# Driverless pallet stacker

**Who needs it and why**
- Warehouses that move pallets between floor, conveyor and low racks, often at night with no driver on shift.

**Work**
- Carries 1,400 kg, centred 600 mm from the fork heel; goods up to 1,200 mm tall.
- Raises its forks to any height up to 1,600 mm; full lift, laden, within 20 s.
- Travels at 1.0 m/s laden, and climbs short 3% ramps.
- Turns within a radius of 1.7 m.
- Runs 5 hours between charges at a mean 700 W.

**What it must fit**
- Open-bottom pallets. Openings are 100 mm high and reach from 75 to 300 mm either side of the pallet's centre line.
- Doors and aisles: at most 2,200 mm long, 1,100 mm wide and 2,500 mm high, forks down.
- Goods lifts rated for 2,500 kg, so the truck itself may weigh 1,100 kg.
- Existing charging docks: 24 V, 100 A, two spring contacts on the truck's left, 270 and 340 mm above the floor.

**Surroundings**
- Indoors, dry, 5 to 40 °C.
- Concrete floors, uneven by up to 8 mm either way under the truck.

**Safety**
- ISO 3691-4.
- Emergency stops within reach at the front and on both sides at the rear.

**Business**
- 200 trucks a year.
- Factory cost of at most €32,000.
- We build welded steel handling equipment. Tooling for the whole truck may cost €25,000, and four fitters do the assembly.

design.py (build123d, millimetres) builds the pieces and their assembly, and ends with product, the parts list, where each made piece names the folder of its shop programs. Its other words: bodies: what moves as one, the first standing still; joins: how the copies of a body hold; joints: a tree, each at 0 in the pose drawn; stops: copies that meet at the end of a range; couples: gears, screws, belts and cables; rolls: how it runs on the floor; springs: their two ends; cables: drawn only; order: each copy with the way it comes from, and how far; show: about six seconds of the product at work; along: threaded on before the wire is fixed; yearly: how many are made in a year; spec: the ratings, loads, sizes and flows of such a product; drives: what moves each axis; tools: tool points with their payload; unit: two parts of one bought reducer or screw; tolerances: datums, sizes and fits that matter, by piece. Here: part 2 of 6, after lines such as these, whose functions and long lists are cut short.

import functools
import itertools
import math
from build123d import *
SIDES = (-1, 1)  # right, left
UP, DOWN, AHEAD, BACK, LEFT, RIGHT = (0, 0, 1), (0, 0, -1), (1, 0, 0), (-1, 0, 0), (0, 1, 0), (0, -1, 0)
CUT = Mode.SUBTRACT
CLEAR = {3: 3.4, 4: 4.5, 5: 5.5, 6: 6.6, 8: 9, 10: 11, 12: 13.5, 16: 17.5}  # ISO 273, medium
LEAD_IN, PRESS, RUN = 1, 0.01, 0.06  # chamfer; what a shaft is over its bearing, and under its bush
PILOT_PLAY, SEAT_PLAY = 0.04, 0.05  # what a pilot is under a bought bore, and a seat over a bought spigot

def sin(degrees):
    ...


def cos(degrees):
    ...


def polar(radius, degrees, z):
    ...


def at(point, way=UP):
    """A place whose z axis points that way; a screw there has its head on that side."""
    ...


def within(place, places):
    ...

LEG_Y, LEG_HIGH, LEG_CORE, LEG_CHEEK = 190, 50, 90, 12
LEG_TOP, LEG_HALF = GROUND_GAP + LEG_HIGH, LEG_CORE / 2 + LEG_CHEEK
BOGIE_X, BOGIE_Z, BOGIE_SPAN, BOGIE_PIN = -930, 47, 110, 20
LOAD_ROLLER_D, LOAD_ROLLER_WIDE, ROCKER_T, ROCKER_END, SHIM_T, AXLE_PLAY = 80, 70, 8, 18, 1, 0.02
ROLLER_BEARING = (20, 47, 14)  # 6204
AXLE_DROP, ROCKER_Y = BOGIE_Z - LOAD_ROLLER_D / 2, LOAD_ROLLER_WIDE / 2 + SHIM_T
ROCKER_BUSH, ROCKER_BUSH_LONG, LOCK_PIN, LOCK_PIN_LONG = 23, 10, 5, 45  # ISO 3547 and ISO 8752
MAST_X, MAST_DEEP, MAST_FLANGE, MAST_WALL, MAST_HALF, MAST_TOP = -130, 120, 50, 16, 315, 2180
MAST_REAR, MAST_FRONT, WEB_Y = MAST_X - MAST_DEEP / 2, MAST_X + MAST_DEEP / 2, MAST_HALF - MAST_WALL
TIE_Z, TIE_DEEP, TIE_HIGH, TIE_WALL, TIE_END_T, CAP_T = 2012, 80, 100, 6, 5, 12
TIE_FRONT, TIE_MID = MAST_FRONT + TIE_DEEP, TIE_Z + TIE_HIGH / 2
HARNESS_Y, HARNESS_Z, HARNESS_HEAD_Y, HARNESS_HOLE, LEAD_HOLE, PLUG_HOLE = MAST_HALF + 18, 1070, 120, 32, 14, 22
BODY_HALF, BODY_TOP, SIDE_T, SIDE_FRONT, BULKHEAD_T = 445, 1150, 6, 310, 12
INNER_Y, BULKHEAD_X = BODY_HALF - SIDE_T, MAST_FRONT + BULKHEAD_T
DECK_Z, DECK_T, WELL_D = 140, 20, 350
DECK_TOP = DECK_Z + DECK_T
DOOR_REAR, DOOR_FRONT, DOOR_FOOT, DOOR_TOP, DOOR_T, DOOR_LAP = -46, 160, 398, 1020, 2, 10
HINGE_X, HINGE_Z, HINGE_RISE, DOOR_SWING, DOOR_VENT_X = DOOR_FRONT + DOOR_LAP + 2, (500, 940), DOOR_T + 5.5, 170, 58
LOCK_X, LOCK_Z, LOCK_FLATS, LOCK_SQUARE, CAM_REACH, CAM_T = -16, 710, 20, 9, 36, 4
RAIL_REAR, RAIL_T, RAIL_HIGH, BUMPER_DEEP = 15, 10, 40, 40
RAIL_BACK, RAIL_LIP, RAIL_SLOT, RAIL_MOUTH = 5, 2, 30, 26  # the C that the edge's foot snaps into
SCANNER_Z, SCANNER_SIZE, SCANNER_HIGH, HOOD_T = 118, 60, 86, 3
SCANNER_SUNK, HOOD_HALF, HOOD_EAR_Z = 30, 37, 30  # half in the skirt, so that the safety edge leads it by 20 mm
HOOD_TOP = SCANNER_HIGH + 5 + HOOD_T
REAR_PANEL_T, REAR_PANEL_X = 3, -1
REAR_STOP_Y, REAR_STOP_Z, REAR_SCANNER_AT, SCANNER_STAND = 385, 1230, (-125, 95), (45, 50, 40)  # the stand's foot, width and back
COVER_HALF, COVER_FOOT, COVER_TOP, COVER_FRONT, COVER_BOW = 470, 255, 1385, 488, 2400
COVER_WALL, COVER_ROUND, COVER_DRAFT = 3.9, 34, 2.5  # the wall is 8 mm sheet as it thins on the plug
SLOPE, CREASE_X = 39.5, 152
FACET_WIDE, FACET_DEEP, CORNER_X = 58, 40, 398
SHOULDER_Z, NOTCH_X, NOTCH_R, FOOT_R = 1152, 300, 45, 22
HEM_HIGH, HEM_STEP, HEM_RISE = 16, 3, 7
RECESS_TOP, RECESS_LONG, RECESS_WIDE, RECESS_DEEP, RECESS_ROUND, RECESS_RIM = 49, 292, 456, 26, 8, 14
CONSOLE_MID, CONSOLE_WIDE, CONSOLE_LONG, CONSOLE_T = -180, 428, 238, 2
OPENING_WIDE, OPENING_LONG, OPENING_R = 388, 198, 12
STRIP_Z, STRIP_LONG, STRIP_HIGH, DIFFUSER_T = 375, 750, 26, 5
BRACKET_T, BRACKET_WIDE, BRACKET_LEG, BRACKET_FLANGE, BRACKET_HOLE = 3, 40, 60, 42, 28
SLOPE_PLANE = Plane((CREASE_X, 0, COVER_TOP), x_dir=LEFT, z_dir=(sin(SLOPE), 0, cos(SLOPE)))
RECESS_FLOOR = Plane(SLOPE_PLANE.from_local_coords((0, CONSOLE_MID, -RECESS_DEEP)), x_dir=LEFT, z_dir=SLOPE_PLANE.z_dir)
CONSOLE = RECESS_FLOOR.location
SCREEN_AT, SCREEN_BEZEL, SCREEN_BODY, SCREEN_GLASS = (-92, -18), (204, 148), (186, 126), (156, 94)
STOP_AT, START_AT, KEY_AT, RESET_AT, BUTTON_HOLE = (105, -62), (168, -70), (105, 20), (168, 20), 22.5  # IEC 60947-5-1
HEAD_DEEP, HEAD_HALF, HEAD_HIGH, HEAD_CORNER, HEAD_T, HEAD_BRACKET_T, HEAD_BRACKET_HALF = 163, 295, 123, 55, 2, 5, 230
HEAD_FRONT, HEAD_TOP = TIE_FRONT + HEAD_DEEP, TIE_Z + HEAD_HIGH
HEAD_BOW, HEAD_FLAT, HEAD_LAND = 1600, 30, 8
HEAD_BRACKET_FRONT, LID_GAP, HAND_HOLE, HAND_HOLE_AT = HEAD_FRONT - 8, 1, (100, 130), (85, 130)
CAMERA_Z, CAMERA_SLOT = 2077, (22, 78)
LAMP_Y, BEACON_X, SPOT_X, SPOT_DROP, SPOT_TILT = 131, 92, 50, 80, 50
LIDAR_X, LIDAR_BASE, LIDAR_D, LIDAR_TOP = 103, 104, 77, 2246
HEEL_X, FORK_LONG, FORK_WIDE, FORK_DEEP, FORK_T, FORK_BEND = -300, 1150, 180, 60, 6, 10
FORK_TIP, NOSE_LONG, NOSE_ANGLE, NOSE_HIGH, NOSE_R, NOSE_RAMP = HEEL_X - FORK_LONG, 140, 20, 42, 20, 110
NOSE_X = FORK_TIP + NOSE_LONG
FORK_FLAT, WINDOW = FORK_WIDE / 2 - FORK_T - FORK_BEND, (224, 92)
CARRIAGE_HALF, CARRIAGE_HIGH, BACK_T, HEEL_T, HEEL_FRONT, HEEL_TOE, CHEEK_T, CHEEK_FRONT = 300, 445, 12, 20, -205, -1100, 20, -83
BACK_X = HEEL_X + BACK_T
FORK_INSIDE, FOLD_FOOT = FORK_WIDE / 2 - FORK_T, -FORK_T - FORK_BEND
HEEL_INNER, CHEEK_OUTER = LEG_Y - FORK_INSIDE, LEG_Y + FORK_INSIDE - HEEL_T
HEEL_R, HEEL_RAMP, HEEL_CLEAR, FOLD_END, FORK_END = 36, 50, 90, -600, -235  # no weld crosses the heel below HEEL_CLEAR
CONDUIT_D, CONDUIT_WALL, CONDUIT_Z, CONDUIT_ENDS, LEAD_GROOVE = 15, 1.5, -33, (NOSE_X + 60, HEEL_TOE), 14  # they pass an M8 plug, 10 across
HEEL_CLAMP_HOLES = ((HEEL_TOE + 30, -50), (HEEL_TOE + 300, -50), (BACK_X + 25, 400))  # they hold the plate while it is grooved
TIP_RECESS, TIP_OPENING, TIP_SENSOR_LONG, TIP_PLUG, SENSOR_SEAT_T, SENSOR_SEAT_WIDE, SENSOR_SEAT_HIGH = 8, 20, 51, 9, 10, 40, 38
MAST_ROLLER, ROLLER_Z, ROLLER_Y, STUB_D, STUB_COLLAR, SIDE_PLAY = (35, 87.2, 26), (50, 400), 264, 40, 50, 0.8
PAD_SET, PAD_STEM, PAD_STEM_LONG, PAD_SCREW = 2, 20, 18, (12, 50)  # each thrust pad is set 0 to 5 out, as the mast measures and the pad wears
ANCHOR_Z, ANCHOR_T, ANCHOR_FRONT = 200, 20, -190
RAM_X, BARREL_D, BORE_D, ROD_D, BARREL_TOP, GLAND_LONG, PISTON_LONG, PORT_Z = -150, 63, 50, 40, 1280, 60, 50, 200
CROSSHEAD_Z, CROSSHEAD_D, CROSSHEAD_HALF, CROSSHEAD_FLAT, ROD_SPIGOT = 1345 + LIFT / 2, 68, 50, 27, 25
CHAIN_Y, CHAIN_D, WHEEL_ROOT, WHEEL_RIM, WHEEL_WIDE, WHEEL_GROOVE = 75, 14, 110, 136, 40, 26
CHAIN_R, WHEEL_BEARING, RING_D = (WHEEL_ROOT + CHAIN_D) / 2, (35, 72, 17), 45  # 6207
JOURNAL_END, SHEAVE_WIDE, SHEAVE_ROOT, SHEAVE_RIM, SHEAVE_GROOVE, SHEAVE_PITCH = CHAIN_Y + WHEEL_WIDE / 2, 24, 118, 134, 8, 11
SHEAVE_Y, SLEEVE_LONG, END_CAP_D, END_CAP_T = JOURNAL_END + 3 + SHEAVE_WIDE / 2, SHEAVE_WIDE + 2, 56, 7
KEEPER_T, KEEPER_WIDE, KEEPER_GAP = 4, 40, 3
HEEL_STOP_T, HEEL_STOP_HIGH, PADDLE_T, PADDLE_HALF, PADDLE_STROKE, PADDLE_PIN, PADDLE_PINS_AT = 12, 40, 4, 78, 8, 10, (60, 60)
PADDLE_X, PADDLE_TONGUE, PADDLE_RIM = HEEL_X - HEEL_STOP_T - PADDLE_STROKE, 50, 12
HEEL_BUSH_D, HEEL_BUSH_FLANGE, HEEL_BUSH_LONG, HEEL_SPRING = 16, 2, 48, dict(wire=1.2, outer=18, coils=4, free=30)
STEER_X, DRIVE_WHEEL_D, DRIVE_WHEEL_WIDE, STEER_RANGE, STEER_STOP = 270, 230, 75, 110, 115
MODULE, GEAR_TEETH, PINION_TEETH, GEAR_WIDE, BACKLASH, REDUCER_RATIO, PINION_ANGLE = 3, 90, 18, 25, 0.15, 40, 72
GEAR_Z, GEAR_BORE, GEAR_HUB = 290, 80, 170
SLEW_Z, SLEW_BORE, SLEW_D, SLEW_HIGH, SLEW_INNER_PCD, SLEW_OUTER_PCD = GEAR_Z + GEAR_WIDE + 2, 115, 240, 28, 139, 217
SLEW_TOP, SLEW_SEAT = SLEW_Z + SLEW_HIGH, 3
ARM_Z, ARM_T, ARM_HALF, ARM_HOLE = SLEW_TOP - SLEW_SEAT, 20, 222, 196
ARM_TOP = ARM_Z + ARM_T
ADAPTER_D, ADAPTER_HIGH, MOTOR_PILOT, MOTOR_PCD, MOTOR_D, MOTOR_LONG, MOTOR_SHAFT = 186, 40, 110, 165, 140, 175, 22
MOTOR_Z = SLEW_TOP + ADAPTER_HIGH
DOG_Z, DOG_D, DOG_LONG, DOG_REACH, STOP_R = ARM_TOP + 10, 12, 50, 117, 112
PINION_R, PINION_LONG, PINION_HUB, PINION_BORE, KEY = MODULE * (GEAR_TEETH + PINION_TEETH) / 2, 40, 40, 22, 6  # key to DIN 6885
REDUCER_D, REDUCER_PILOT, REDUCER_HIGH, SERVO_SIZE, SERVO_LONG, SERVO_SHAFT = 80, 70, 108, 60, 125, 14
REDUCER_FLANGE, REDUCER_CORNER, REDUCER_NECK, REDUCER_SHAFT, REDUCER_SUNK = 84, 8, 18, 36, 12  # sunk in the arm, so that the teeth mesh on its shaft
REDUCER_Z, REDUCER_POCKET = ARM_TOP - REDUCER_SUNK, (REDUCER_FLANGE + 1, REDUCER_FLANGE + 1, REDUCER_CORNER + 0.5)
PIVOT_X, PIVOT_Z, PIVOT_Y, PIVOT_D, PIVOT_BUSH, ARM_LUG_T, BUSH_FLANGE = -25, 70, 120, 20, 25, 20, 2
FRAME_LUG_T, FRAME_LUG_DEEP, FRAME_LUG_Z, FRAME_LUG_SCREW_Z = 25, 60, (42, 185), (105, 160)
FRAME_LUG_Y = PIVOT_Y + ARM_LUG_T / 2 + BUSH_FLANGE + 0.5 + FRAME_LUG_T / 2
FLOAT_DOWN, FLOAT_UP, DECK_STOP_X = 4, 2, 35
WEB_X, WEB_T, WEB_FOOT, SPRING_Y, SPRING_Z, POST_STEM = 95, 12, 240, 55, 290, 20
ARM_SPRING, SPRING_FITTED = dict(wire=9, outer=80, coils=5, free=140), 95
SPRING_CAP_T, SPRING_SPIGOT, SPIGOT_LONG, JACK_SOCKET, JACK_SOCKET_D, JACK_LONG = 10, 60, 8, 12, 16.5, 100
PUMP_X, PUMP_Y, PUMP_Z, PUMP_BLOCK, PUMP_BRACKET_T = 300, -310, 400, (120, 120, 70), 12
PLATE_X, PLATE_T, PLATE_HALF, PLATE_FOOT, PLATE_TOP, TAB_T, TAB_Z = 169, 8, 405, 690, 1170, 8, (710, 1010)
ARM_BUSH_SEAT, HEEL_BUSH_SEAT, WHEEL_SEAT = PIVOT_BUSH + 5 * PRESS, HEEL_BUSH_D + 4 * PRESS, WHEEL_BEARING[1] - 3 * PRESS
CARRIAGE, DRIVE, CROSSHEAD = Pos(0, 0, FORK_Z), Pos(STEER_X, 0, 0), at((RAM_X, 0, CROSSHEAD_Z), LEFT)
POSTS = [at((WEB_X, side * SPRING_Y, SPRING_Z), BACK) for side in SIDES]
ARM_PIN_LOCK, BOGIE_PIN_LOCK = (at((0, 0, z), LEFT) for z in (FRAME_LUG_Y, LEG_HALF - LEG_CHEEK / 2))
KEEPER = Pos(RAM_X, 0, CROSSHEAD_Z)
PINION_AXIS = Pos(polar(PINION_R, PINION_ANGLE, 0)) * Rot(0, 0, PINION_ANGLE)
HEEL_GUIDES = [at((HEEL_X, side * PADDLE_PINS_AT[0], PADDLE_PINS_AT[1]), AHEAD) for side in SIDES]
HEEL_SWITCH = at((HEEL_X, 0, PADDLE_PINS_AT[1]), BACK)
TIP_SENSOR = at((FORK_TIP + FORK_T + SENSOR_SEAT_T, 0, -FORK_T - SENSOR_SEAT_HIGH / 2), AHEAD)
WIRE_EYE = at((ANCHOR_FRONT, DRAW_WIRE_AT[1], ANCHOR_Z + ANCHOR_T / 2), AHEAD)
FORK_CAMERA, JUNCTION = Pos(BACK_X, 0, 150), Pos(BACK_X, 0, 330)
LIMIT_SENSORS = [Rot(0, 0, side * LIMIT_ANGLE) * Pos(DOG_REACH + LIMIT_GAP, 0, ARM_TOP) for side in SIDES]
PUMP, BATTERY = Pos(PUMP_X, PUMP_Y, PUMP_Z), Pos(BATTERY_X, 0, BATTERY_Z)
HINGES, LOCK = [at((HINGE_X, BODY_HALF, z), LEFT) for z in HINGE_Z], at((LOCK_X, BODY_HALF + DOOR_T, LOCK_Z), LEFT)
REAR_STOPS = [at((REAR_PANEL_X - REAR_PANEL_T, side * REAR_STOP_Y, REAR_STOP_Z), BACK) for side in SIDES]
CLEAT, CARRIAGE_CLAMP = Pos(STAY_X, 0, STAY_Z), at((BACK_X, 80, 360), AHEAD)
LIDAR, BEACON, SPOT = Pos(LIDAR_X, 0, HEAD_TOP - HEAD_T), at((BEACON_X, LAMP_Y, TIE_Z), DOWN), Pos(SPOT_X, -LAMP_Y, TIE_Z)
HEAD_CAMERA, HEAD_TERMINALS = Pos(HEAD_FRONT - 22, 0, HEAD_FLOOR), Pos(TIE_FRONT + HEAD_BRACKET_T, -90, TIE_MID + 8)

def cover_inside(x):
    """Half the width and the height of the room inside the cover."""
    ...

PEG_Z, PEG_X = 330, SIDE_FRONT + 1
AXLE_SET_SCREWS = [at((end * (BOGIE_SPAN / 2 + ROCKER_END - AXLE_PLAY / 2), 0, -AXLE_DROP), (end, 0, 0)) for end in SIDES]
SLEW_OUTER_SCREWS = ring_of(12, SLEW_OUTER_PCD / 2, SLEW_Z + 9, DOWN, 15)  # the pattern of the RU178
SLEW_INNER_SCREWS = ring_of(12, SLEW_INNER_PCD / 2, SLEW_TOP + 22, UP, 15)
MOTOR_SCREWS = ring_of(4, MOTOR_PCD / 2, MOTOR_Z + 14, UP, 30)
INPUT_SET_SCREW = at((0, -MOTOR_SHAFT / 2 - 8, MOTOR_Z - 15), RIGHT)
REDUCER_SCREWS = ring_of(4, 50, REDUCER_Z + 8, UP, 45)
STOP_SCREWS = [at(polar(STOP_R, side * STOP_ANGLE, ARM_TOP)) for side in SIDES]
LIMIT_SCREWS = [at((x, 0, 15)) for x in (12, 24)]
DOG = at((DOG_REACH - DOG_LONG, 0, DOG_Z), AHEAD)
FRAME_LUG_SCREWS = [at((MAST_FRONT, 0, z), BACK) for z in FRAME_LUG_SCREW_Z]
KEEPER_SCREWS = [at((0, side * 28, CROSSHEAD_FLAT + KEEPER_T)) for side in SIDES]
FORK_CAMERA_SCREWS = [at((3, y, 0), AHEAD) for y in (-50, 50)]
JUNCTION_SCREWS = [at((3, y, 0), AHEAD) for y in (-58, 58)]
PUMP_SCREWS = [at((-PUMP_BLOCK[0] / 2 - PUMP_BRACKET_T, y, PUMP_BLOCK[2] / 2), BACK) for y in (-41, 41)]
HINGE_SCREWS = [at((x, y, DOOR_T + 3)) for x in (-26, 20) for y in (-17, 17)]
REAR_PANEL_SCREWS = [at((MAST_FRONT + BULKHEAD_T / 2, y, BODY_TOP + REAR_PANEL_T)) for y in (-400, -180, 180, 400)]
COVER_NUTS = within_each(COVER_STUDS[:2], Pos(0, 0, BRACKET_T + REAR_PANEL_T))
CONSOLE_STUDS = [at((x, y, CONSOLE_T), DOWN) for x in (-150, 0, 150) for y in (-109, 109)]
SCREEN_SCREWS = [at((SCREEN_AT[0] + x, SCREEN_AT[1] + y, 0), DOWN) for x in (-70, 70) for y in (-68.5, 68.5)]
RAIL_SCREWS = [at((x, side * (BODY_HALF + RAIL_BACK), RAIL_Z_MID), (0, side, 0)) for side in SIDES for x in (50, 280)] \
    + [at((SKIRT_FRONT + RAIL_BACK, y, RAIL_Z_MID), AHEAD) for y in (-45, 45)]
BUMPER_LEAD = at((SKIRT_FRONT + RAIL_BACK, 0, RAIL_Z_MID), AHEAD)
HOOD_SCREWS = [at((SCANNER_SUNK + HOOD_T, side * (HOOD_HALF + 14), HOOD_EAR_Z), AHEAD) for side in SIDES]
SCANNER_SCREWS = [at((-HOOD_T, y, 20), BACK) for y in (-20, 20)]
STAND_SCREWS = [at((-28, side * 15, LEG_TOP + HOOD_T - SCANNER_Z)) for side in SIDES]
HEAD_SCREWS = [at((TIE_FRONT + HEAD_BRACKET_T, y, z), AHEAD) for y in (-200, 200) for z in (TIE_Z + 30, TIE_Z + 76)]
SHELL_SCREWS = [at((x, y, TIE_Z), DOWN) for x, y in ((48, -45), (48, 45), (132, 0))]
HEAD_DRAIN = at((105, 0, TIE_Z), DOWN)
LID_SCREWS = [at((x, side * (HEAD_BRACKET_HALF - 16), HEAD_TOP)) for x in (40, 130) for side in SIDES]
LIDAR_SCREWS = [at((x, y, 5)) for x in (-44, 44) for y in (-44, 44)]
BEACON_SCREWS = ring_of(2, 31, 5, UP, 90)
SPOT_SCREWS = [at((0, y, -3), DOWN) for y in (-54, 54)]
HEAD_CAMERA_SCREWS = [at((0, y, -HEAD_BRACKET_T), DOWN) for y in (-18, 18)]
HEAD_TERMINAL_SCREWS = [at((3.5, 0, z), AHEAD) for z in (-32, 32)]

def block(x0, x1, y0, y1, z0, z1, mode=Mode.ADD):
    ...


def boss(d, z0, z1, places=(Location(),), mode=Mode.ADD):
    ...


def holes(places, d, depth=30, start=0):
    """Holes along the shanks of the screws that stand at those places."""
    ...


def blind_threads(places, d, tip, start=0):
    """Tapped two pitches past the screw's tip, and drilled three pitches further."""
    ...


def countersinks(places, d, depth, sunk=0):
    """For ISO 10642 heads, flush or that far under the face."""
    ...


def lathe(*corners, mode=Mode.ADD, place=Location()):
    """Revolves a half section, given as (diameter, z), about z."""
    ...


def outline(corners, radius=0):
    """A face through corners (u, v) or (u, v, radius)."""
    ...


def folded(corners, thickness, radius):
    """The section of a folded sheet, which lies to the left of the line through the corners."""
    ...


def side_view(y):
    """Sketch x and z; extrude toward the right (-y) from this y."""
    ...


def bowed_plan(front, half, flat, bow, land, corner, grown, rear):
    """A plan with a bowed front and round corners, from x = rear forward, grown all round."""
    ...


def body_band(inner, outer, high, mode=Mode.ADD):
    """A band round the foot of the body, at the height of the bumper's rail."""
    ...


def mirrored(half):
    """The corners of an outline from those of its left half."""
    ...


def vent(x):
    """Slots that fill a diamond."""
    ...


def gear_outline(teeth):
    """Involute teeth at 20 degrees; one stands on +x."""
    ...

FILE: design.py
def make_plate_tab():
    with BuildPart() as tab:
        with BuildSketch():
            add(outline([(0, -20), (64, -20, 6), (64, 20, 6), (0, 20)]))
        extrude(amount=TAB_T / 2, both=True)
        holes([at((INNER_Y - 390, 0, TAB_T))], 8)
    return tab.part


def make_peg_lug():
    with BuildPart() as lug:
        with BuildSketch():
            add(outline([(0, -20), (32, -20, 6), (32, 20, 6), (0, 20)]))
            with Locations((INNER_Y - cover_inside(PEG_X)[0] + BRACKET_HOLE, 0)):
                Circle(4, mode=CUT)
        extrude(amount=TAB_T / 2, both=True)
    return lug.part


def make_pump_bracket():
    rear = PUMP_X - PUMP_BLOCK[0] / 2 - PUMP_BRACKET_T
    inner = PUMP_Y + PUMP_BLOCK[1] / 2
    with BuildPart() as bracket:
        with BuildSketch(Plane.YZ.offset(rear)):
            add(outline([(-INNER_Y, PUMP_Z - 40), (inner, PUMP_Z + 5, 8), (inner, PUMP_Z + 65, 8), (-INNER_Y, PUMP_Z + 110)]))
        extrude(amount=PUMP_BRACKET_T)
        holes(within(PUMP, PUMP_SCREWS), CLEAR[10])
    return bracket.part


# ================================================================ load rollers
def make_rocker():
    reach = BOGIE_SPAN / 2 + ROCKER_END
    with BuildPart() as rocker:
        with BuildSketch(side_view(ROCKER_T / 2)):
            add(outline([(-reach, -AXLE_DROP - 17), (reach, -AXLE_DROP - 17), (reach, -AXLE_DROP + 17), (0, 23, 60), (-reach, -AXLE_DROP + 17)], 14))
            Circle(ROCKER_BUSH / 2, mode=CUT)
            with Locations(*[(end * BOGIE_SPAN / 2, -AXLE_DROP) for end in SIDES]):
                Circle(ROLLER_BEARING[0] / 2, mode=CUT)
        extrude(amount=ROCKER_T)
        holes(AXLE_SET_SCREWS, 4, ROCKER_END, -1)
    return rocker.part


def plain_pin(d, length, play=RUN, lock=None):
    with BuildPart() as pin:
        Cylinder((d - play) / 2, length)
        chamfer(pin.edges().filter_by(GeomType.CIRCLE), LEAD_IN)
        if lock:
            boss(LOCK_PIN, -d, d, [lock], CUT)
    return pin.part


def make_roller_axle():
    """Slides out of its bearings, so that a worn roller is changed without a press."""
    return plain_pin(ROLLER_BEARING[0], 2 * (ROCKER_Y + ROCKER_T), AXLE_PLAY)


def make_bogie_pin():
    return plain_pin(BOGIE_PIN, 2 * LEG_HALF, lock=BOGIE_PIN_LOCK)


# ================================================================ drive arm and steering
ARM_CLAMPS = [(x, side * y) for x, y in ((-130, 90), (115, 100)) for side in SIDES]  # hold it on the mill's table


def make_drive_arm():
    """Its rear edge meets the bulkhead at the top of its travel."""
    rear = round(PIVOT_X + (BULKHEAD_X - PIVOT_X + (ARM_TOP - PIVOT_Z) * sin(FLOAT_UP)) / cos(FLOAT_UP), 1) - STEER_X
    half = [(150, 110, 40), (110, ARM_HALF, 30), (-40, ARM_HALF, 60), (-150, PIVOT_Y + 24, 60), (rear, PIVOT_Y + 24, 10)]
    with BuildPart() as arm:
        with BuildSketch(Plane.XY.offset(ARM_Z)):
            add(outline(mirrored(half)))
            Circle(ARM_HOLE / 2, mode=CUT)
        extrude(amount=ARM_T)
        boss(SLEW_D + SEAT_PLAY, ARM_Z, SLEW_TOP, mode=CUT)  # centres the slewing ring
        boss(REDUCER_PILOT + SEAT_PLAY, ARM_Z, ARM_TOP, [PINION_AXIS], CUT)
        with BuildSketch(Plane(PINION_AXIS).offset(REDUCER_Z)):
            RectangleRounded(*REDUCER_POCKET)
        extrude(amount=REDUCER_SUNK, mode=CUT)
        holes(SLEW_OUTER_SCREWS, 8, 50)
        holes(within(PINION_AXIS, REDUCER_SCREWS), 6)
        holes(STOP_SCREWS, 12)
        boss(CLEAR[8], ARM_Z, ARM_TOP, [Pos(*hole) for hole in ARM_CLAMPS], CUT)
        holes([sensor * screw for sensor in LIMIT_SENSORS for screw in LIMIT_SCREWS], 4, 40)
    return arm.part


def make_arm_lug():
    """Reaches down through the deck, and leans flat on its edge at the bottom of the travel."""
    stop = [(PIVOT_X + (DECK_STOP_X - PIVOT_X - (z - PIVOT_Z) * sin(FLOAT_DOWN)) / cos(FLOAT_DOWN), z, 20) for z in (DECK_Z - 15, DECK_TOP + 22)]
    rear, front, eye = PIVOT_X - 5, WEB_X + WEB_T + 18, 27
    with BuildPart() as lug:
        with BuildSketch(side_view(ARM_LUG_T / 2)):
            add(outline([(rear, ARM_Z), (rear, DECK_TOP, 40), (PIVOT_X - eye, PIVOT_Z + eye, 40), (PIVOT_X - eye, PIVOT_Z - eye, 24), (PIVOT_X + eye, PIVOT_Z - eye, 24),
                         *stop, (front, WEB_FOOT - 10, 20), (front, ARM_Z)]))
            with Locations((PIVOT_X, PIVOT_Z)):
                Circle(PIVOT_BUSH / 2, mode=CUT)
        extrude(amount=ARM_LUG_T)
    return lug.part


def make_arm_web():
    """Ties the lugs together, and seats the springs."""
    with BuildPart() as web:
        with BuildSketch(Plane.YZ.offset(WEB_X)):
            with Locations((0, WEB_FOOT)):
                Rectangle(2 * PIVOT_Y - ARM_LUG_T, ARM_Z - WEB_FOOT, align=(Align.CENTER, Align.MIN))
        extrude(amount=WEB_T)
        holes(POSTS, POST_STEM + 0.3)
    return web.part


def make_spring_post():
    end = 4 - WEB_T  # plug-welded
    with BuildPart() as post:
        lathe((0, end), (POST_STEM - 2, end), (POST_STEM, end + LEAD_IN), (POST_STEM, 0), (SPRING_SPIGOT, 0), (SPRING_SPIGOT, SPIGOT_LONG - 2),
              (SPRING_SPIGOT - 4, SPIGOT_LONG), (0, SPIGOT_LONG))
    return post.part


def make_frame_lug():
    """Screwed to the bulkhead with the pin through both, which lines them up."""
    with BuildPart() as lug:
        block(BULKHEAD_X, BULKHEAD_X + FRAME_LUG_DEEP, -FRAME_LUG_T / 2, FRAME_LUG_T / 2, *FRAME_LUG_Z)
        holes([at((PIVOT_X, FRAME_LUG_T / 2, PIVOT_Z), LEFT)], PIVOT_D)
        holes([at((BULKHEAD_X, 0, PIVOT_Z), BACK)], LOCK_PIN, FRAME_LUG_DEEP)
        blind_threads(FRAME_LUG_SCREWS, 12, 35, BULKHEAD_T)
    return lug.part


def make_arm_bush():
    seat, bore, face = ARM_BUSH_SEAT, PIVOT_D + 4 * PRESS, ARM_LUG_T / 2  # the bore closes to size as the bush is pressed in
    with BuildPart() as bush:
        lathe((bore, 0.5 - face), (PIVOT_D + 1, -face), (seat - 1, -face), (seat, 0.5 - face), (seat, face), (34, face), (34, face + BUSH_FLANGE),
              (PIVOT_D + 1, face + BUSH_FLANGE), (bore, face + BUSH_FLANGE - 0.5))
    return bush.part


def make_arm_pin():
    return plain_pin(PIVOT_D, 2 * FRAME_LUG_Y + FRAME_LUG_T, lock=ARM_PIN_LOCK)


def coil(spring, fitted):
    with BuildPart() as tube:
        boss(spring["outer"], 0, fitted)
        boss(spring["outer"] - 2 * spring["wire"], 0, fitted, mode=CUT)
    return tube.part


def make_arm_spring():
    return coil(ARM_SPRING, SPRING_FITTED)


def make_spring_cap():
    """Sits on the tip of its jack screw. Backed off to the bulkhead, it leaves the spring at its free length."""
    rim, floor = ARM_SPRING["outer"], SPRING_CAP_T - JACK_SOCKET
    with BuildPart() as cap:
        lathe((0, floor), (JACK_SOCKET_D, floor), (JACK_SOCKET_D, SPRING_CAP_T), (rim - 2, SPRING_CAP_T), (rim, SPRING_CAP_T - LEAD_IN), (rim, 0), (SPRING_SPIGOT, 0),
              (SPRING_SPIGOT, 2 - SPIGOT_LONG), (SPRING_SPIGOT - 4, -SPIGOT_LONG), (0, -SPIGOT_LONG))
    return cap.part


def make_steering_gear():
    pilot, top = SLEW_BORE - PILOT_PLAY, GEAR_Z + GEAR_WIDE
    with BuildPart() as gear:
        with BuildSketch(Plane.XY.offset(GEAR_Z)):
            add(gear_outline(GEAR_TEETH))
        extrude(amount=GEAR_WIDE)
        lathe((0, top), (GEAR_HUB, top), (GEAR_HUB, SLEW_Z), (pilot, SLEW_Z), (pilot, SLEW_Z + 5), (pilot - 2, SLEW_Z + 6), (0, SLEW_Z + 6))
        lathe((0, GEAR_Z), (GEAR_BORE + 2, GEAR_Z), (GEAR_BORE, GEAR_Z + LEAD_IN), (GEAR_BORE, SLEW_Z + 6), (0, SLEW_Z + 6), mode=CUT)
        holes(SLEW_INNER_SCREWS, CLEAR[8], 90)
    return gear.part


KEYWAY_TO = PINION_BORE / 2 + 2.8


def make_steering_pinion():
    top = GEAR_Z + PINION_LONG
    with BuildPart() as pinion:
        with BuildSketch(Plane.XY.offset(GEAR_Z)):
            add(gear_outline(PINION_TEETH))
        extrude(amount=GEAR_WIDE)
        lathe((0, GEAR_Z + GEAR_WIDE), (PINION_HUB, GEAR_Z + GEAR_WIDE), (PINION_HUB, top - LEAD_IN), (PINION_HUB - 2, top), (0, top))
        lathe((0, GEAR_Z), (PINION_BORE, GEAR_Z), (PINION_BORE, top - 0.5), (PINION_BORE + 1, top), (0, top), mode=CUT)
        block(0, KEYWAY_TO, -KEY / 2, KEY / 2, GEAR_Z, top, CUT)
    return pinion.part


def make_motor_adapter():
    pilot = SLEW_BORE - PILOT_PLAY
    with BuildPart() as adapter:
        lathe((GEAR_BORE, SLEW_TOP - 6), (pilot - 2, SLEW_TOP - 6), (pilot, SLEW_TOP - 5), (pilot, SLEW_TOP), (GEAR_HUB, SLEW_TOP), (GEAR_HUB, SLEW_TOP + 2),
              (ADAPTER_D, SLEW_TOP + 2), (ADAPTER_D, MOTOR_Z - LEAD_IN), (ADAPTER_D - 2, MOTOR_Z), (MOTOR_PILOT + 2, MOTOR_Z), (MOTOR_PILOT, MOTOR_Z - LEAD_IN),
              (MOTOR_PILOT, MOTOR_Z - 5), (GEAR_BORE, MOTOR_Z - 5))
        holes(SLEW_INNER_SCREWS, CLEAR[8])
        boss(15, 0, ADAPTER_HIGH, SLEW_INNER_SCREWS, CUT)
        blind_threads(MOTOR_SCREWS, 10, 30, 14)
        boss(DOG_D, 0, DOG_LONG, [DOG], CUT)
        boss(DOG_D, 0, ADAPTER_D / 2, [INPUT_SET_SCREW], CUT)  # lets a key reach the set screw on the motor's shaft
    return adapter.part


# ================================================================ carriage and forks
def nose_edge(x):
    """The left flank of the taper, which runs out to the channel's full width."""
    return (x, FORK_WIDE / 2 - (NOSE_X - FORK_T * sin(NOSE_ANGLE) - x) * sin(NOSE_ANGLE) / cos(NOSE_ANGLE))


def make_fork():
    """Its folds are cut away where the heel plates rise; top and flanges run on past the heel, and are welded to them lengthwise."""
    relief = NOSE_X - FORK_T  # frees the ends of the folds; it is filled by the nose's weld
    with BuildPart() as fork:
        with BuildSketch(Plane.YZ.offset(NOSE_X)):
            add(folded([(FORK_WIDE / 2, -FORK_DEEP), (FORK_WIDE / 2, 0), (-FORK_WIDE / 2, 0), (-FORK_WIDE / 2, -FORK_DEEP)], FORK_T, FORK_BEND))
        extrude(amount=FORK_END - NOSE_X)
        with BuildSketch():
            for side in SIDES:
                near, far = side * (FORK_INSIDE - HEEL_T), side * FORK_WIDE
                add(outline([(FORK_END, near), (FOLD_END, near, 8), (FOLD_END, far), (FORK_END, far)]))
        extrude(amount=FOLD_FOOT, mode=CUT)
        with BuildSketch():
            add(outline(mirrored([(NOSE_X, FORK_FLAT), (relief, FORK_FLAT), nose_edge(relief), (*nose_edge(FORK_TIP), NOSE_R)])))
        extrude(amount=-FORK_T)
        with BuildSketch():
            with Locations((BOGIE_X, 0)):
                RectangleRounded(*WINDOW, 16)
        extrude(amount=-FORK_T, mode=CUT)
    return fork.part


def make_fork_nose():
    """Carries the channel's flanges on round the tip: its ends are butt-welded to theirs, at their full depth."""
    end = nose_edge(NOSE_X - FORK_T * sin(NOSE_ANGLE))
    with BuildPart() as nose:
        with BuildSketch(Plane.XY.offset(-FORK_T)):
            add(folded(mirrored([end, nose_edge(FORK_TIP)]), FORK_T, NOSE_R - FORK_T))
        extrude(amount=-NOSE_HIGH)
        for side in SIDES:
            with BuildSketch(Plane((end[0], side * end[1], 0), x_dir=polar(1, side * NOSE_ANGLE, 0), z_dir=polar(1, side * NOSE_ANGLE - 90, 0))):
                add(outline([(0, -FORK_DEEP), (0, -FORK_T - NOSE_HIGH), (-NOSE_RAMP, -FORK_T - NOSE_HIGH)]))
            extrude(amount=side * FORK_T)
        holes([TIP_SENSOR], TIP_OPENING)
    return nose.part


def make_sensor_seat():
    """Welded behind the nose, so that the nose takes the knocks and the tip sensor looks through it."""
    with BuildPart() as seat:
        with BuildSketch(Plane(TIP_SENSOR)):
            RectangleRounded(SENSOR_SEAT_WIDE, SENSOR_SEAT_HIGH, 3)
        extrude(amount=-SENSOR_SEAT_T)
        holes([TIP_SENSOR], 18)
    return seat.part


def make_fork_conduit():
    with BuildPart() as conduit:
        boss(CONDUIT_D, *CONDUIT_ENDS)
        boss(CONDUIT_D - 2 * CONDUIT_WALL, *CONDUIT_ENDS, mode=CUT)
    return conduit.part


def heel_plate(grooved=0):
    """Blade and upright in one, with a ground sweep between them. The fork's flange covers the groove for the tip sensor's lead."""
    ramp = FOLD_END + 5
    with BuildPart() as heel:
        with BuildSketch(side_view(HEEL_T / 2)):
            add(outline([(HEEL_TOE, FOLD_FOOT, 5), (HEEL_TOE, -FORK_DEEP, 15), (HEEL_FRONT, -FORK_DEEP, 15), (HEEL_FRONT, ANCHOR_Z + ANCHOR_T, 60),
                         (BACK_X + 35, CARRIAGE_HIGH, 10), (BACK_X, CARRIAGE_HIGH), (BACK_X, 0, HEEL_R), (ramp + HEEL_RAMP, 0, 30), (ramp, FOLD_FOOT, 30)]))
        extrude(amount=HEEL_T)
        if grooved:
            block(HEEL_TOE, HEEL_FRONT, grooved * HEEL_T / 2, grooved * (HEEL_T / 2 - LEAD_GROOVE), CONDUIT_Z - LEAD_GROOVE / 2, CONDUIT_Z + LEAD_GROOVE / 2, CUT)
            holes([at((x, HEEL_T / 2, z), LEFT) for x, z in HEEL_CLAMP_HOLES], CLEAR[6])
    return heel.part


def make_heel_plate():
    return heel_plate()


def make_inner_heel_plate_right():
    return heel_plate(1)


def make_inner_heel_plate_left():
    return heel_plate(-1)


def make_back_plate():
    """It stands clear above the forks, and is welded only to the heel plates' uprights."""
    half = [(PADDLE_HALF + 6, 0, 5), (PADDLE_HALF + 6, HEEL_CLEAR, 12), (CARRIAGE_HALF, HEEL_CLEAR, 10), (CARRIAGE_HALF, CARRIAGE_HIGH, 25)]
    with BuildPart() as plate:
        with BuildSketch(Plane.YZ.offset(HEEL_X)):
            add(outline(half + [(-y, z, radius) for y, z, radius in half[::-1]]))
            with Locations(*[(side * (LEG_Y - 10), z) for side in SIDES for z in (180, 315)]):
                RectangleRounded(70, 100, 20, mode=CUT)
            with Locations((0, FORK_CAMERA.position.Z)):
                RectangleRounded(70, 26, 8, mode=CUT)
        extrude(amount=BACK_T)
        boss(HEEL_BUSH_D, 0, BACK_T, HEEL_GUIDES, CUT)
        holes([HEEL_SWITCH], 12)
        holes([CARRIAGE_CLAMP], 6)
        holes(within(FORK_CAMERA, FORK_CAMERA_SCREWS) + within(JUNCTION, JUNCTION_SCREWS), 5)
    return plate.part


def make_carriage_cheek():
    low, high = ROLLER_Z
    with BuildPart() as cheek:
        with BuildSketch(side_view(CHEEK_T / 2)):
            add(outline([(BACK_X, HEEL_CLEAR + 20), (BACK_X + 25, 0, 10), (CHEEK_FRONT, 0, 10), (CHEEK_FRONT, low + 55, 20), (MAST_REAR + 10, low + 110, 40), (MAST_REAR + 10, high - 110, 40),
                         (CHEEK_FRONT, high - 50, 20), (CHEEK_FRONT, CARRIAGE_HIGH, 5), (BACK_X, CARRIAGE_HIGH)]))
            with Locations(*[(MAST_X, z) for z in ROLLER_Z]):
                Circle(STUB_D / 2 + 0.1, mode=CUT)
        extrude(amount=CHEEK_T)
    return cheek.part


def make_anchor_plate():
    half = [(BACK_X, HEEL_INNER), (ANCHOR_FRONT, HEEL_INNER), (ANCHOR_FRONT, CHAIN_Y - 18, 6), (RAM_X - 60, CHAIN_Y - 40, 10)]
    with BuildPart() as plate:
        with BuildSketch(Plane.XY.offset(ANCHOR_Z)):
            add(outline(mirrored(half)))
            with Locations(*[(RAM_X - CHAIN_R, side * CHAIN_Y) for side in SIDES]):
                Circle(CLEAR[16] / 2, mode=CUT)
            with Locations((BACK_X + 40, 0)):
                SlotOverall(80, 24, rotation=90, mode=CUT)  # for the sensors' leads
        extrude(amount=ANCHOR_T)
        blind_threads([WIRE_EYE], 6, 10)
    return plate.part


STUB_END = CHEEK_OUTER - ROLLER_Y - CHEEK_T + 4

PAD_FOOT = MAST_ROLLER[2] + PAD_SET
THRUST_T = WEB_Y - SIDE_PLAY - ROLLER_Y - PAD_FOOT
THRUST_SCREW, THRUST_NUT = (at((0, 0, z), DOWN) for z in (PAD_FOOT - PAD_STEM_LONG - PAD_SCREW[1], STUB_END))


def make_roller_stub():
    seat, wide, cheek = MAST_ROLLER[0] + PRESS, MAST_ROLLER[2], CHEEK_OUTER - ROLLER_Y
    floor = wide - PAD_STEM_LONG - 1
    with BuildPart() as stub:
        lathe((PAD_SCREW[0], STUB_END), (STUB_D - 2, STUB_END), (STUB_D, STUB_END + LEAD_IN), (STUB_D, cheek), (STUB_COLLAR, cheek), (STUB_COLLAR, 0),
              (seat, 0), (seat, wide - 1.5), (seat - 2, wide - 0.5), (PAD_STEM + 1, wide - 0.5), (PAD_STEM, wide - 1), (PAD_STEM, floor), (PAD_SCREW[0], floor))
    return stub.part


def make_thrust_pad():
    """Takes the side load on the channel's web. It may wear by 3 mm: a set screw behind its stem takes that up, with the carriage in the mast."""
    end, face, stem = PAD_FOOT - PAD_STEM_LONG, PAD_FOOT + THRUST_T, PAD_STEM - 0.1
    with BuildPart() as pad:
        lathe((0, end), (stem - 2, end), (stem, end + LEAD_IN), (stem, PAD_FOOT), (STUB_COLLAR, PAD_FOOT), (STUB_COLLAR, face - LEAD_IN), (STUB_COLLAR - 2, face), (0, face))
    return pad.part


def make_heel_stop():
    with BuildPart() as stop:
        block(HEEL_X - HEEL_STOP_T, HEEL_X, -PADDLE_HALF, PADDLE_HALF, 0, HEEL_STOP_HIGH)  # takes the pallet's knock behind the paddle
    return stop.part


def make_heel_paddle():
    """A tee: only the narrow tongue reaches down to the pallet's deck, so that a skewed pallet too presses between the pins."""
    reach, level = PADDLE_PINS_AT[0] + PADDLE_RIM, PADDLE_PINS_AT[1]
    half = [(PADDLE_TONGUE / 2, 2), (PADDLE_TONGUE / 2, level - PADDLE_RIM), (reach, level - PADDLE_RIM), (reach, level + PADDLE_RIM)]
    with BuildPart() as paddle:
        with BuildSketch(Plane.YZ.offset(PADDLE_X - PADDLE_T)):
            add(outline(half + [(-y, z) for y, z in half[::-1]], 6))
        extrude(amount=PADDLE_T)
        countersinks(PADDLE_SCREWS, 4, PADDLE_T)
    return paddle.part


PADDLE_SCREWS = [guide * at((0, 0, PADDLE_X - PADDLE_T - HEEL_X), DOWN) for guide in HEEL_GUIDES]


def make_heel_bush():
    nose, seat = 1 - HEEL_STOP_T, HEEL_BUSH_SEAT
    with BuildPart() as bush:
        lathe((PADDLE_PIN, nose), (14, nose), (14, -HEEL_BUSH_FLANGE), (20, -HEEL_BUSH_FLANGE), (20, 0), (seat, 0), (seat, HEEL_BUSH_LONG - 0.5),
              (seat - 1, HEEL_BUSH_LONG), (PADDLE_PIN + 1, HEEL_BUSH_LONG), (PADDLE_PIN, HEEL_BUSH_LONG - 0.5))
    return bush.part


def make_heel_pin():
    end, d = PADDLE_X - HEEL_X, PADDLE_PIN - 0.4  # both pins slide freely, whatever the pitch of their holes
    with BuildPart() as pin:
        lathe((0, end), (d - 1, end), (d, end + 0.5), (d, HEEL_BUSH_LONG), (15, HEEL_BUSH_LONG), (15, HEEL_BUSH_LONG + 3.5), (14, HEEL_BUSH_LONG + 4), (0, HEEL_BUSH_LONG + 4))
        blind_threads([at((0, 0, end - PADDLE_T), DOWN)], 4, 10, PADDLE_T)
    return pin.part


def make_heel_spring():
    return coil(HEEL_SPRING, HEEL_X - HEEL_BUSH_FLANGE - PADDLE_X)


# ================================================================ crosshead
ROD_SOCKET, ROD_SOCKET_DEEP = at((0, CROSSHEAD_FLAT, 0), LEFT), 28


def make_crosshead():
    """Turned about z, which lies across the truck; its +y looks down."""
    seat, shoulder = WHEEL_BEARING[0] + PRESS, CHAIN_Y - WHEEL_WIDE / 2
    half = [(CROSSHEAD_D, CROSSHEAD_HALF - 2), (CROSSHEAD_D - 4, CROSSHEAD_HALF), (RING_D, CROSSHEAD_HALF), (RING_D, shoulder), (seat, shoulder),
            (seat, JOURNAL_END - 1.5), (seat - 2, JOURNAL_END - 0.5), (0, JOURNAL_END - 0.5)]
    with BuildPart() as head:
        lathe(*half, *[(d, -z) for d, z in half[::-1]])
        for side in SIDES:
            block(-CROSSHEAD_D, CROSSHEAD_D, side * CROSSHEAD_FLAT, side * CROSSHEAD_D, -CROSSHEAD_HALF, CROSSHEAD_HALF, CUT)
        holes([ROD_SOCKET], ROD_SPIGOT, ROD_SOCKET_DEEP)
        holes([ROD_SOCKET], CLEAR[10], CROSSHEAD_D)
        blind_threads([at((0, 0, side * (JOURNAL_END - 0.5)), (0, 0, side)) for side in SIDES], 10, 18)
        blind_threads(within(CROSSHEAD.inverse() * KEEPER, KEEPER_SCREWS), 6, 16, KEEPER_T)
    return head.part


def make_chain_keeper():
    """Lies so close over the rims of the wheels and the sheave that a slack chain or cable can't leave its groove."""
    top, riser = WHEEL_RIM / 2 + KEEPER_GAP, CROSSHEAD_HALF
    with BuildPart() as keeper:
        with BuildSketch(Plane.YZ):
            add(folded([(-JOURNAL_END, top), (-riser, top), (-riser, CROSSHEAD_FLAT), (riser, CROSSHEAD_FLAT), (riser, top), (SHEAVE_Y + SHEAVE_WIDE / 2, top)], KEEPER_T, KEEPER_T))
        extrude(amount=KEEPER_WIDE / 2, both=True)
        holes(KEEPER_SCREWS, CLEAR[6])
        holes([at((0, 0, CROSSHEAD_FLAT + KEEPER_T))], 20)  # round the head of the rod's screw
    return keeper.part


def make_chain_wheel():
    face, seat, land = WHEEL_WIDE / 2, WHEEL_SEAT, WHEEL_WIDE / 2 - WHEEL_BEARING[2]
    half = [(WHEEL_ROOT, WHEEL_GROOVE / 2), (WHEEL_RIM, WHEEL_GROOVE / 2), (WHEEL_RIM, face - LEAD_IN), (WHEEL_RIM - 2, face), (seat + 2, face),
            (seat, face - LEAD_IN), (seat, land), (seat - 8, land)]
    with BuildPart() as wheel:
        lathe(*half, *[(d, -z) for d, z in half[::-1]])
    return wheel.part


def make_bearing_spacer():
    land = WHEEL_WIDE / 2 - WHEEL_BEARING[2]
    with BuildPart() as spacer:
        boss(RING_D, -land, land)
        boss(WHEEL_BEARING[0] + 0.3, -land, land, mode=CUT)
    return spacer.part


def make_end_cap():
    with BuildPart() as cap:
        lathe((CLEAR[10], 0), (RING_D, 0), (RING_D, 1.5), (END_CAP_D, 1.5), (END_CAP_D, END_CAP_T - LEAD_IN), (END_CAP_D - 2, END_CAP_T), (CLEAR[10], END_CAP_T))
    return cap.part


def make_sheave_sleeve():
    with BuildPart() as sleeve:
        lathe((10.2, 0), (RING_D, 0), (RING_D, 1.5), (END_CAP_D, 1.5), (END_CAP_D, 2.75), (RING_D, 2.75), (RING_D, SLEEVE_LONG), (10.2, SLEEVE_LONG))
    return sleeve.part


def make_cable_sheave():
    face, near, far = SHEAVE_WIDE / 2, (SHEAVE_PITCH - SHEAVE_GROOVE) / 2, (SHEAVE_PITCH + SHEAVE_GROOVE) / 2
    half = [(SHEAVE_RIM, near), (SHEAVE_ROOT, near), (SHEAVE_ROOT, far), (SHEAVE_RIM, far), (SHEAVE_RIM, face), (RING_D + 1.3, face), (RING_D + 0.3, face - 0.5)]
    with BuildPart() as sheave:
        lathe(*half, *[(d, -z) for d, z in half[::-1]])
    return sheave.part


# ================================================================ white cover and console
@functools.cache
def cover_core():
    """The cover's facets, each set in by the radius of the edges between them."""
    top, slope, bow = Vector(sin(COVER_DRAFT), 0, cos(COVER_DRAFT)), SLOPE_PLANE.z_dir, COVER_BOW - COVER_ROUND
    crease, span = Vector(CREASE_X, 0, COVER_TOP), COVER_HALF + 100
    facets = [(crease, top), (crease, slope)]
    for side in SIDES:
        wall = Vector(sin(COVER_DRAFT), side * cos(COVER_DRAFT), 0)
        shoulder = crease + Vector(0, side * (cover_inside(CREASE_X)[0] - FACET_WIDE + 2 * COVER_WALL), 0)
        facets += [(Vector(0, side * COVER_HALF, 0), wall), (Vector(CORNER_X, side * (cover_inside(CORNER_X)[0] + COVER_WALL), 0), Vector(1, side, 0).normalized())]
        facets += [(shoulder, (face * FACET_WIDE + wall * FACET_DEEP).normalized()) for face in (top, slope)]
    with BuildPart() as core:
        with BuildSketch(Plane.XY.offset(COVER_FOOT - 100)):
            with BuildLine():
                edge = COVER_FRONT - COVER_BOW + math.sqrt(bow ** 2 - span ** 2)
                ThreePointArc((edge, -span), (COVER_FRONT - COVER_ROUND, 0), (edge, span))
                Polyline((edge, span), (-100, span), (-100, -span), (edge, -span))
            make_face()
        extrude(amount=COVER_TOP)
        for point, normal in facets:
            split(bisect_by=Plane(point - normal * COVER_ROUND, z_dir=normal), keep=Keep.BOTTOM)
    return core.part.solid()


@functools.cache
def recess_core():
    """The console's recess. Its lower wall lies almost level, so that it leaves the forming tool."""
    walls = [((0, -RECESS_TOP), (0, 1), 10), ((0, -RECESS_TOP - RECESS_LONG), (0, -1), 55), *[((side * RECESS_WIDE / 2, 0), (side, 0), 15) for side in SIDES]]
    with BuildPart() as core:
        with BuildSketch(RECESS_FLOOR.offset(RECESS_ROUND)):
            Rectangle(2 * RECESS_WIDE, 2 * RECESS_LONG)
        extrude(amount=2 * RECESS_DEEP)
        for rim, (u, v), lean in walls:
            normal = (SLOPE_PLANE.x_dir * u + SLOPE_PLANE.y_dir * v) * cos(lean) - SLOPE_PLANE.z_dir * sin(lean)
            split(bisect_by=Plane(SLOPE_PLANE.from_local_coords((*rim, 0)) - normal * RECESS_ROUND, z_dir=normal), keep=Keep.BOTTOM)
    return core.part.solid()


@functools.cache
def cover_form(inset):
    """All that lies that far under the cover's skin, or further."""
    with BuildPart() as form:
        add(cover_core().offset_3d([], COVER_ROUND - inset))
        add(recess_core().offset_3d([], RECESS_ROUND + inset), mode=CUT)
        slope = [face for face in form.faces().filter_by(SLOPE_PLANE) if face.inner_wires()][0]
        fillet(slope.inner_wires()[0].edges(), RECESS_RIM - inset)
        hem, top = COVER_BOW - HEM_STEP - inset, COVER_FOOT + HEM_HIGH + inset / 5  # the front steps back to a hem along its foot
        with BuildSketch(Plane((COVER_FRONT - COVER_BOW, 0, 0), x_dir=polar(1, -15, 0), z_dir=polar(1, -105, 0))):
            add(outline([(hem, 0), (hem + 2 * HEM_STEP, 0), (hem + 2 * HEM_STEP, top + 2 * HEM_RISE), (hem, top)]))
        revolve(axis=Axis((COVER_FRONT - COVER_BOW, 0, 0), UP), revolution_arc=30, mode=CUT)
    return form.part


def notch_plane(side):
    """Parallel to the opposite wall, on which the cover lies while this side is trimmed; u runs forward."""
    return Plane((0, side * COVER_HALF, 0), x_dir=(cos(COVER_DRAFT), side * sin(COVER_DRAFT), 0), z_dir=(side * sin(COVER_DRAFT), -cos(COVER_DRAFT), 0))


def cover_notch():
    """What is cut from each side, under the shoulder."""
    return outline([(-50, SHOULDER_Z), (NOTCH_X, SHOULDER_Z, NOTCH_R), (NOTCH_X, COVER_FOOT - 1, FOOT_R), (NOTCH_X + 2 * FOOT_R, COVER_FOOT - 1),
                    (NOTCH_X + 2 * FOOT_R, COVER_FOOT - 50), (-50, COVER_FOOT - 50)])


def make_cover():
    with BuildPart() as cover:
        add(cover_form(0))
        add(cover_form(COVER_WALL), mode=CUT)
        split(bisect_by=Plane.YZ)
        split(bisect_by=Plane.XY.offset(COVER_FOOT))
        for side in SIDES:
            with BuildSketch(notch_plane(side)):
                add(cover_notch())
            extrude(amount=60, both=True, mode=CUT)
        with BuildSketch(RECESS_FLOOR):
            RectangleRounded(OPENING_WIDE, OPENING_LONG, OPENING_R)
        extrude(amount=2 * COVER_WALL, both=True, mode=CUT)
        boss(CLEAR[5], 1, 12, within(CONSOLE, CONSOLE_STUDS), CUT)
        with BuildSketch(Plane.YZ.offset(COVER_FRONT)):
            with Locations((0, STRIP_Z)):
                SlotOverall(STRIP_LONG, STRIP_HIGH)
        extrude(amount=-60, mode=CUT)
    return cover.part


def bowed(inner, outer, half_length, high, mode=Mode.ADD):
    """A strip that follows the cover's front, between two depths from its skin."""
    angle = math.degrees(math.asin(half_length / COVER_BOW))
    with BuildSketch(Plane((COVER_FRONT - COVER_BOW, 0, STRIP_Z), x_dir=polar(1, -angle, 0), z_dir=polar(1, -angle - 90, 0))) as section:
        with Locations((COVER_BOW + inner, 0)):
            Rectangle(outer - inner, high, align=(Align.MIN, Align.CENTER))
    revolve(section.sketch, Axis((COVER_FRONT - COVER_BOW, 0, 0), UP), 2 * angle, mode=mode)


def make_diffuser():
    with BuildPart() as diffuser:
        bowed(-COVER_WALL, DIFFUSER_T - COVER_WALL, STRIP_LONG / 2 - 1.5, STRIP_HIGH - 1)
        fillet([edge for edge in diffuser.edges().filter_by(GeomType.LINE) if edge.length < 2 * DIFFUSER_T], STRIP_HIGH / 2 - 1)
    return diffuser.part


def make_cover_bracket():
    """Bonded inside the cover; its leg follows the draft."""
    with BuildPart() as bracket:
        with BuildSketch(side_view(BRACKET_WIDE / 2)):
            add(folded([(BRACKET_LEG * cos(COVER_DRAFT), -BRACKET_LEG * sin(COVER_DRAFT)), (0, 0), (0, -BRACKET_FLANGE)], BRACKET_T, BRACKET_T))
        extrude(amount=BRACKET_WIDE)
        holes([at((0, 0, -BRACKET_HOLE), BACK)], 6)
    return bracket.part


def make_console_plate():
    with BuildPart() as plate:
        with BuildSketch():
            RectangleRounded(CONSOLE_WIDE, CONSOLE_LONG, 6)
            with Locations(SCREEN_AT):
                RectangleRounded(SCREEN_BODY[0] + 1, SCREEN_BODY[1] + 1, 1, mode=CUT)
            with Locations(STOP_AT, START_AT, RESET_AT, KEY_AT):
                Circle(BUTTON_HOLE / 2, mode=CUT)
        extrude(amount=CONSOLE_T)
        boss(4, 0, CONSOLE_T, CONSOLE_STUDS, CUT)
        holes(SCREEN_SCREWS, CLEAR[3])
    return plate.part


def make_rear_panel():
    half, top = cover_inside(0)
    fold = BODY_TOP + 3 * REAR_PANEL_T
    rim = [(half, fold + 10), (half, top - FACET_DEEP - 8, 30), (half - FACET_WIDE - 8, top, 30)]
    with BuildPart() as panel:
        with BuildSketch(side_view(BODY_HALF)):
            add(folded([(MAST_FRONT, BODY_TOP), (REAR_PANEL_X, BODY_TOP), (REAR_PANEL_X, fold + 10)], REAR_PANEL_T, REAR_PANEL_T))
        extrude(amount=2 * BODY_HALF)
        with BuildSketch(Plane.YZ.offset(REAR_PANEL_X)):
            add(outline(rim + [(-y, z, *r) for y, z, *r in rim[::-1]]))
        extrude(amount=-REAR_PANEL_T)
        holes(REAR_PANEL_SCREWS, CLEAR[6], 5)
        holes(COVER_NUTS, 8, 5)
        holes(REAR_STOPS, BUTTON_HOLE, 5)
    return panel.part


# ================================================================ door, bumper rail and scanner hood
def lock_section(play=0):
    """M22 with two flats."""
    with BuildSketch() as section:
        Circle((22 + play) / 2)
        Rectangle(LOCK_FLATS + play, 30, mode=Mode.INTERSECT)
    return section.sketch


def make_battery_door():
    rear, front, foot, top = DOOR_REAR - DOOR_LAP, DOOR_FRONT + DOOR_LAP, DOOR_FOOT - DOOR_LAP, DOOR_TOP + DOOR_LAP
    with BuildPart() as door:
        with BuildSketch(side_view(BODY_HALF + DOOR_T)):
            add(outline([(rear, foot), (front, foot), (front, top), (rear, top)], 6))
            add(vent(DOOR_VENT_X), mode=CUT)
            add(Pos(LOCK_X, LOCK_Z) * lock_section(0.5), mode=CUT)
        extrude(amount=DOOR_T)
        holes([hinge * screw for hinge in HINGES for screw in HINGE_SCREWS[:2]], CLEAR[5])
    return door.part


def make_bumper_rail():
    with BuildPart() as rail:
        body_band(0, RAIL_T, RAIL_HIGH)
        body_band(RAIL_BACK, RAIL_T - RAIL_LIP, RAIL_SLOT, CUT)
        body_band(RAIL_T - RAIL_LIP, RAIL_T + 1, RAIL_MOUTH, CUT)
        countersinks(RAIL_SCREWS, 6, RAIL_BACK)
        holes([BUMPER_LEAD], LEAD_HOLE)
    return rail.part


def make_scanner_hood():
    """A back with a roof, and two ears that reach out of the skirt's opening and are screwed on beside it."""
    half = HOOD_HALF - 2 * HOOD_T
    with BuildPart() as hood:
        with BuildSketch(side_view(half)):
            add(folded([(SCANNER_SIZE, HOOD_TOP), (-HOOD_T, HOOD_TOP), (-HOOD_T, 0)], HOOD_T, HOOD_T))
        extrude(amount=2 * half)
        fillet(hood.edges().filter_by(Axis.Z).group_by(Axis.X)[-1], 26)
        with BuildSketch(Plane.XY.offset(HOOD_EAR_Z)):
            add(folded(mirrored([(SCANNER_SUNK, HOOD_HALF + 24), (SCANNER_SUNK, HOOD_HALF), (-HOOD_T, HOOD_HALF)]), HOOD_T, HOOD_T))
        extrude(amount=12, both=True)
        holes(HOOD_SCREWS, CLEAR[5])
        countersinks(SCANNER_SCREWS, 3, HOOD_T)
    return hood.part


def make_scanner_stand():
    """Holds the rear scanner on the foot beam, from where it looks over the legs and under the raised forks."""
    (foot, wide, back), floor = SCANNER_STAND, LEG_TOP - SCANNER_Z
    with BuildPart() as stand:
        with BuildSketch(side_view(wide / 2)):
            add(folded([(-foot, floor), (0, floor), (0, back)], HOOD_T, HOOD_T))
        extrude(amount=wide)
        holes(STAND_SCREWS, CLEAR[5])
        countersinks(SCANNER_SCREWS, 3, HOOD_T)
    return stand.part


# ================================================================ head
def head_plan(inset):
    return bowed_plan(HEAD_FRONT, HEAD_HALF, HEAD_FLAT, HEAD_BOW, HEAD_LAND, HEAD_CORNER, -inset, TIE_FRONT + LID_GAP)


def make_head_wall():
    """With the floor it makes a tub, which is lifted round the frame from below."""
    with BuildPart() as wall:
        with BuildSketch(Plane.XY.offset(TIE_Z)):
            add(head_plan(0))
            add(head_plan(HEAD_T), mode=CUT)
        extrude(amount=HEAD_HIGH)
        with BuildSketch(Plane.YZ.offset(HEAD_FRONT)):
            with Locations((0, CAMERA_Z)):
                SlotOverall(CAMERA_SLOT[1], CAMERA_SLOT[0], rotation=90)
        extrude(amount=-HEAD_T, mode=CUT)
    return wall.part


LAMP_LEADS = [at((BEACON_X, LAMP_Y, TIE_Z), DOWN), at((SPOT_X, -LAMP_Y, TIE_Z), DOWN)]
LAMP_SCREWS = within(BEACON, BEACON_SCREWS) + within(SPOT, SPOT_SCREWS)


def head_frame_plan(rear):
    return outline(mirrored([(rear, HEAD_BRACKET_HALF), (HEAD_BRACKET_FRONT - 13, HEAD_BRACKET_HALF, 10), (HEAD_BRACKET_FRONT, LIDAR_BASE / 2 + 10)]))


def make_head_floor():
    with BuildPart() as floor:
        with BuildSketch(Plane.XY.offset(TIE_Z)):
            add(head_plan(HEAD_T))
        extrude(amount=HEAD_T)
        holes(SHELL_SCREWS, CLEAR[8])
        holes(LAMP_SCREWS, CLEAR[5])
        holes(LAMP_LEADS, PLUG_HOLE + 1)
        holes([HEAD_DRAIN], 8)
    return floor.part


def make_head_roof():
    """A lid inside the wall's rim. It lifts off over the lidar, which stays where it was calibrated."""
    with BuildPart() as roof:
        with BuildSketch(Plane.XY.offset(HEAD_TOP - HEAD_T)):
            add(head_plan(HEAD_T + LID_GAP))
            with Locations((LIDAR_X, 0)):
                RectangleRounded(LIDAR_BASE + 2 * LID_GAP, LIDAR_BASE + 2 * LID_GAP, 8 + LID_GAP, mode=CUT)
        extrude(amount=HEAD_T)
        holes(LID_SCREWS, CLEAR[5])
    return roof.part


def make_head_bracket():
    low, high = TIE_Z + HEAD_T, HEAD_TOP - HEAD_T
    with BuildPart() as bracket:
        with BuildSketch(side_view(HEAD_BRACKET_HALF)):
            add(folded([(HEAD_BRACKET_FRONT, high), (TIE_FRONT, high), (TIE_FRONT, low)], HEAD_BRACKET_T, HEAD_BRACKET_T))
        extrude(amount=2 * HEAD_BRACKET_HALF)
        with BuildSketch(Plane.XY.offset(low)):
            add(head_frame_plan(TIE_FRONT))
            with Locations(*[(HAND_HOLE_AT[0], side * HAND_HOLE_AT[1]) for side in SIDES]):
                RectangleRounded(*HAND_HOLE, 15, mode=CUT)  # a hand reaches every plug
        extrude(amount=high - low, mode=Mode.INTERSECT)
        holes(HEAD_SCREWS, CLEAR[6])
        holes(within(LIDAR, LIDAR_SCREWS) + LID_SCREWS, 5, 15)
        holes(within(HEAD_TERMINALS, HEAD_TERMINAL_SCREWS), 4, 15)
        holes([LIDAR], 40, 15)
        holes([at((TIE_FRONT + HEAD_BRACKET_T, HARNESS_HEAD_Y, TIE_MID), AHEAD)], HARNESS_HOLE + 6)
    return bracket.part


def make_head_shelf():
    with BuildPart() as shelf:
        with BuildSketch(Plane.XY.offset(TIE_Z + HEAD_T)):
            add(head_frame_plan(TIE_FRONT + HEAD_BRACKET_T))
        extrude(amount=HEAD_BRACKET_T)
        holes(SHELL_SCREWS, 8, 15)
        holes(LAMP_SCREWS, 5, 15)
        countersinks(within(HEAD_CAMERA, HEAD_CAMERA_SCREWS), 4, HEAD_BRACKET_T)
        holes(LAMP_LEADS, PLUG_HOLE, 15)
        holes([HEAD_DRAIN], 10, 15)
    return shelf.part
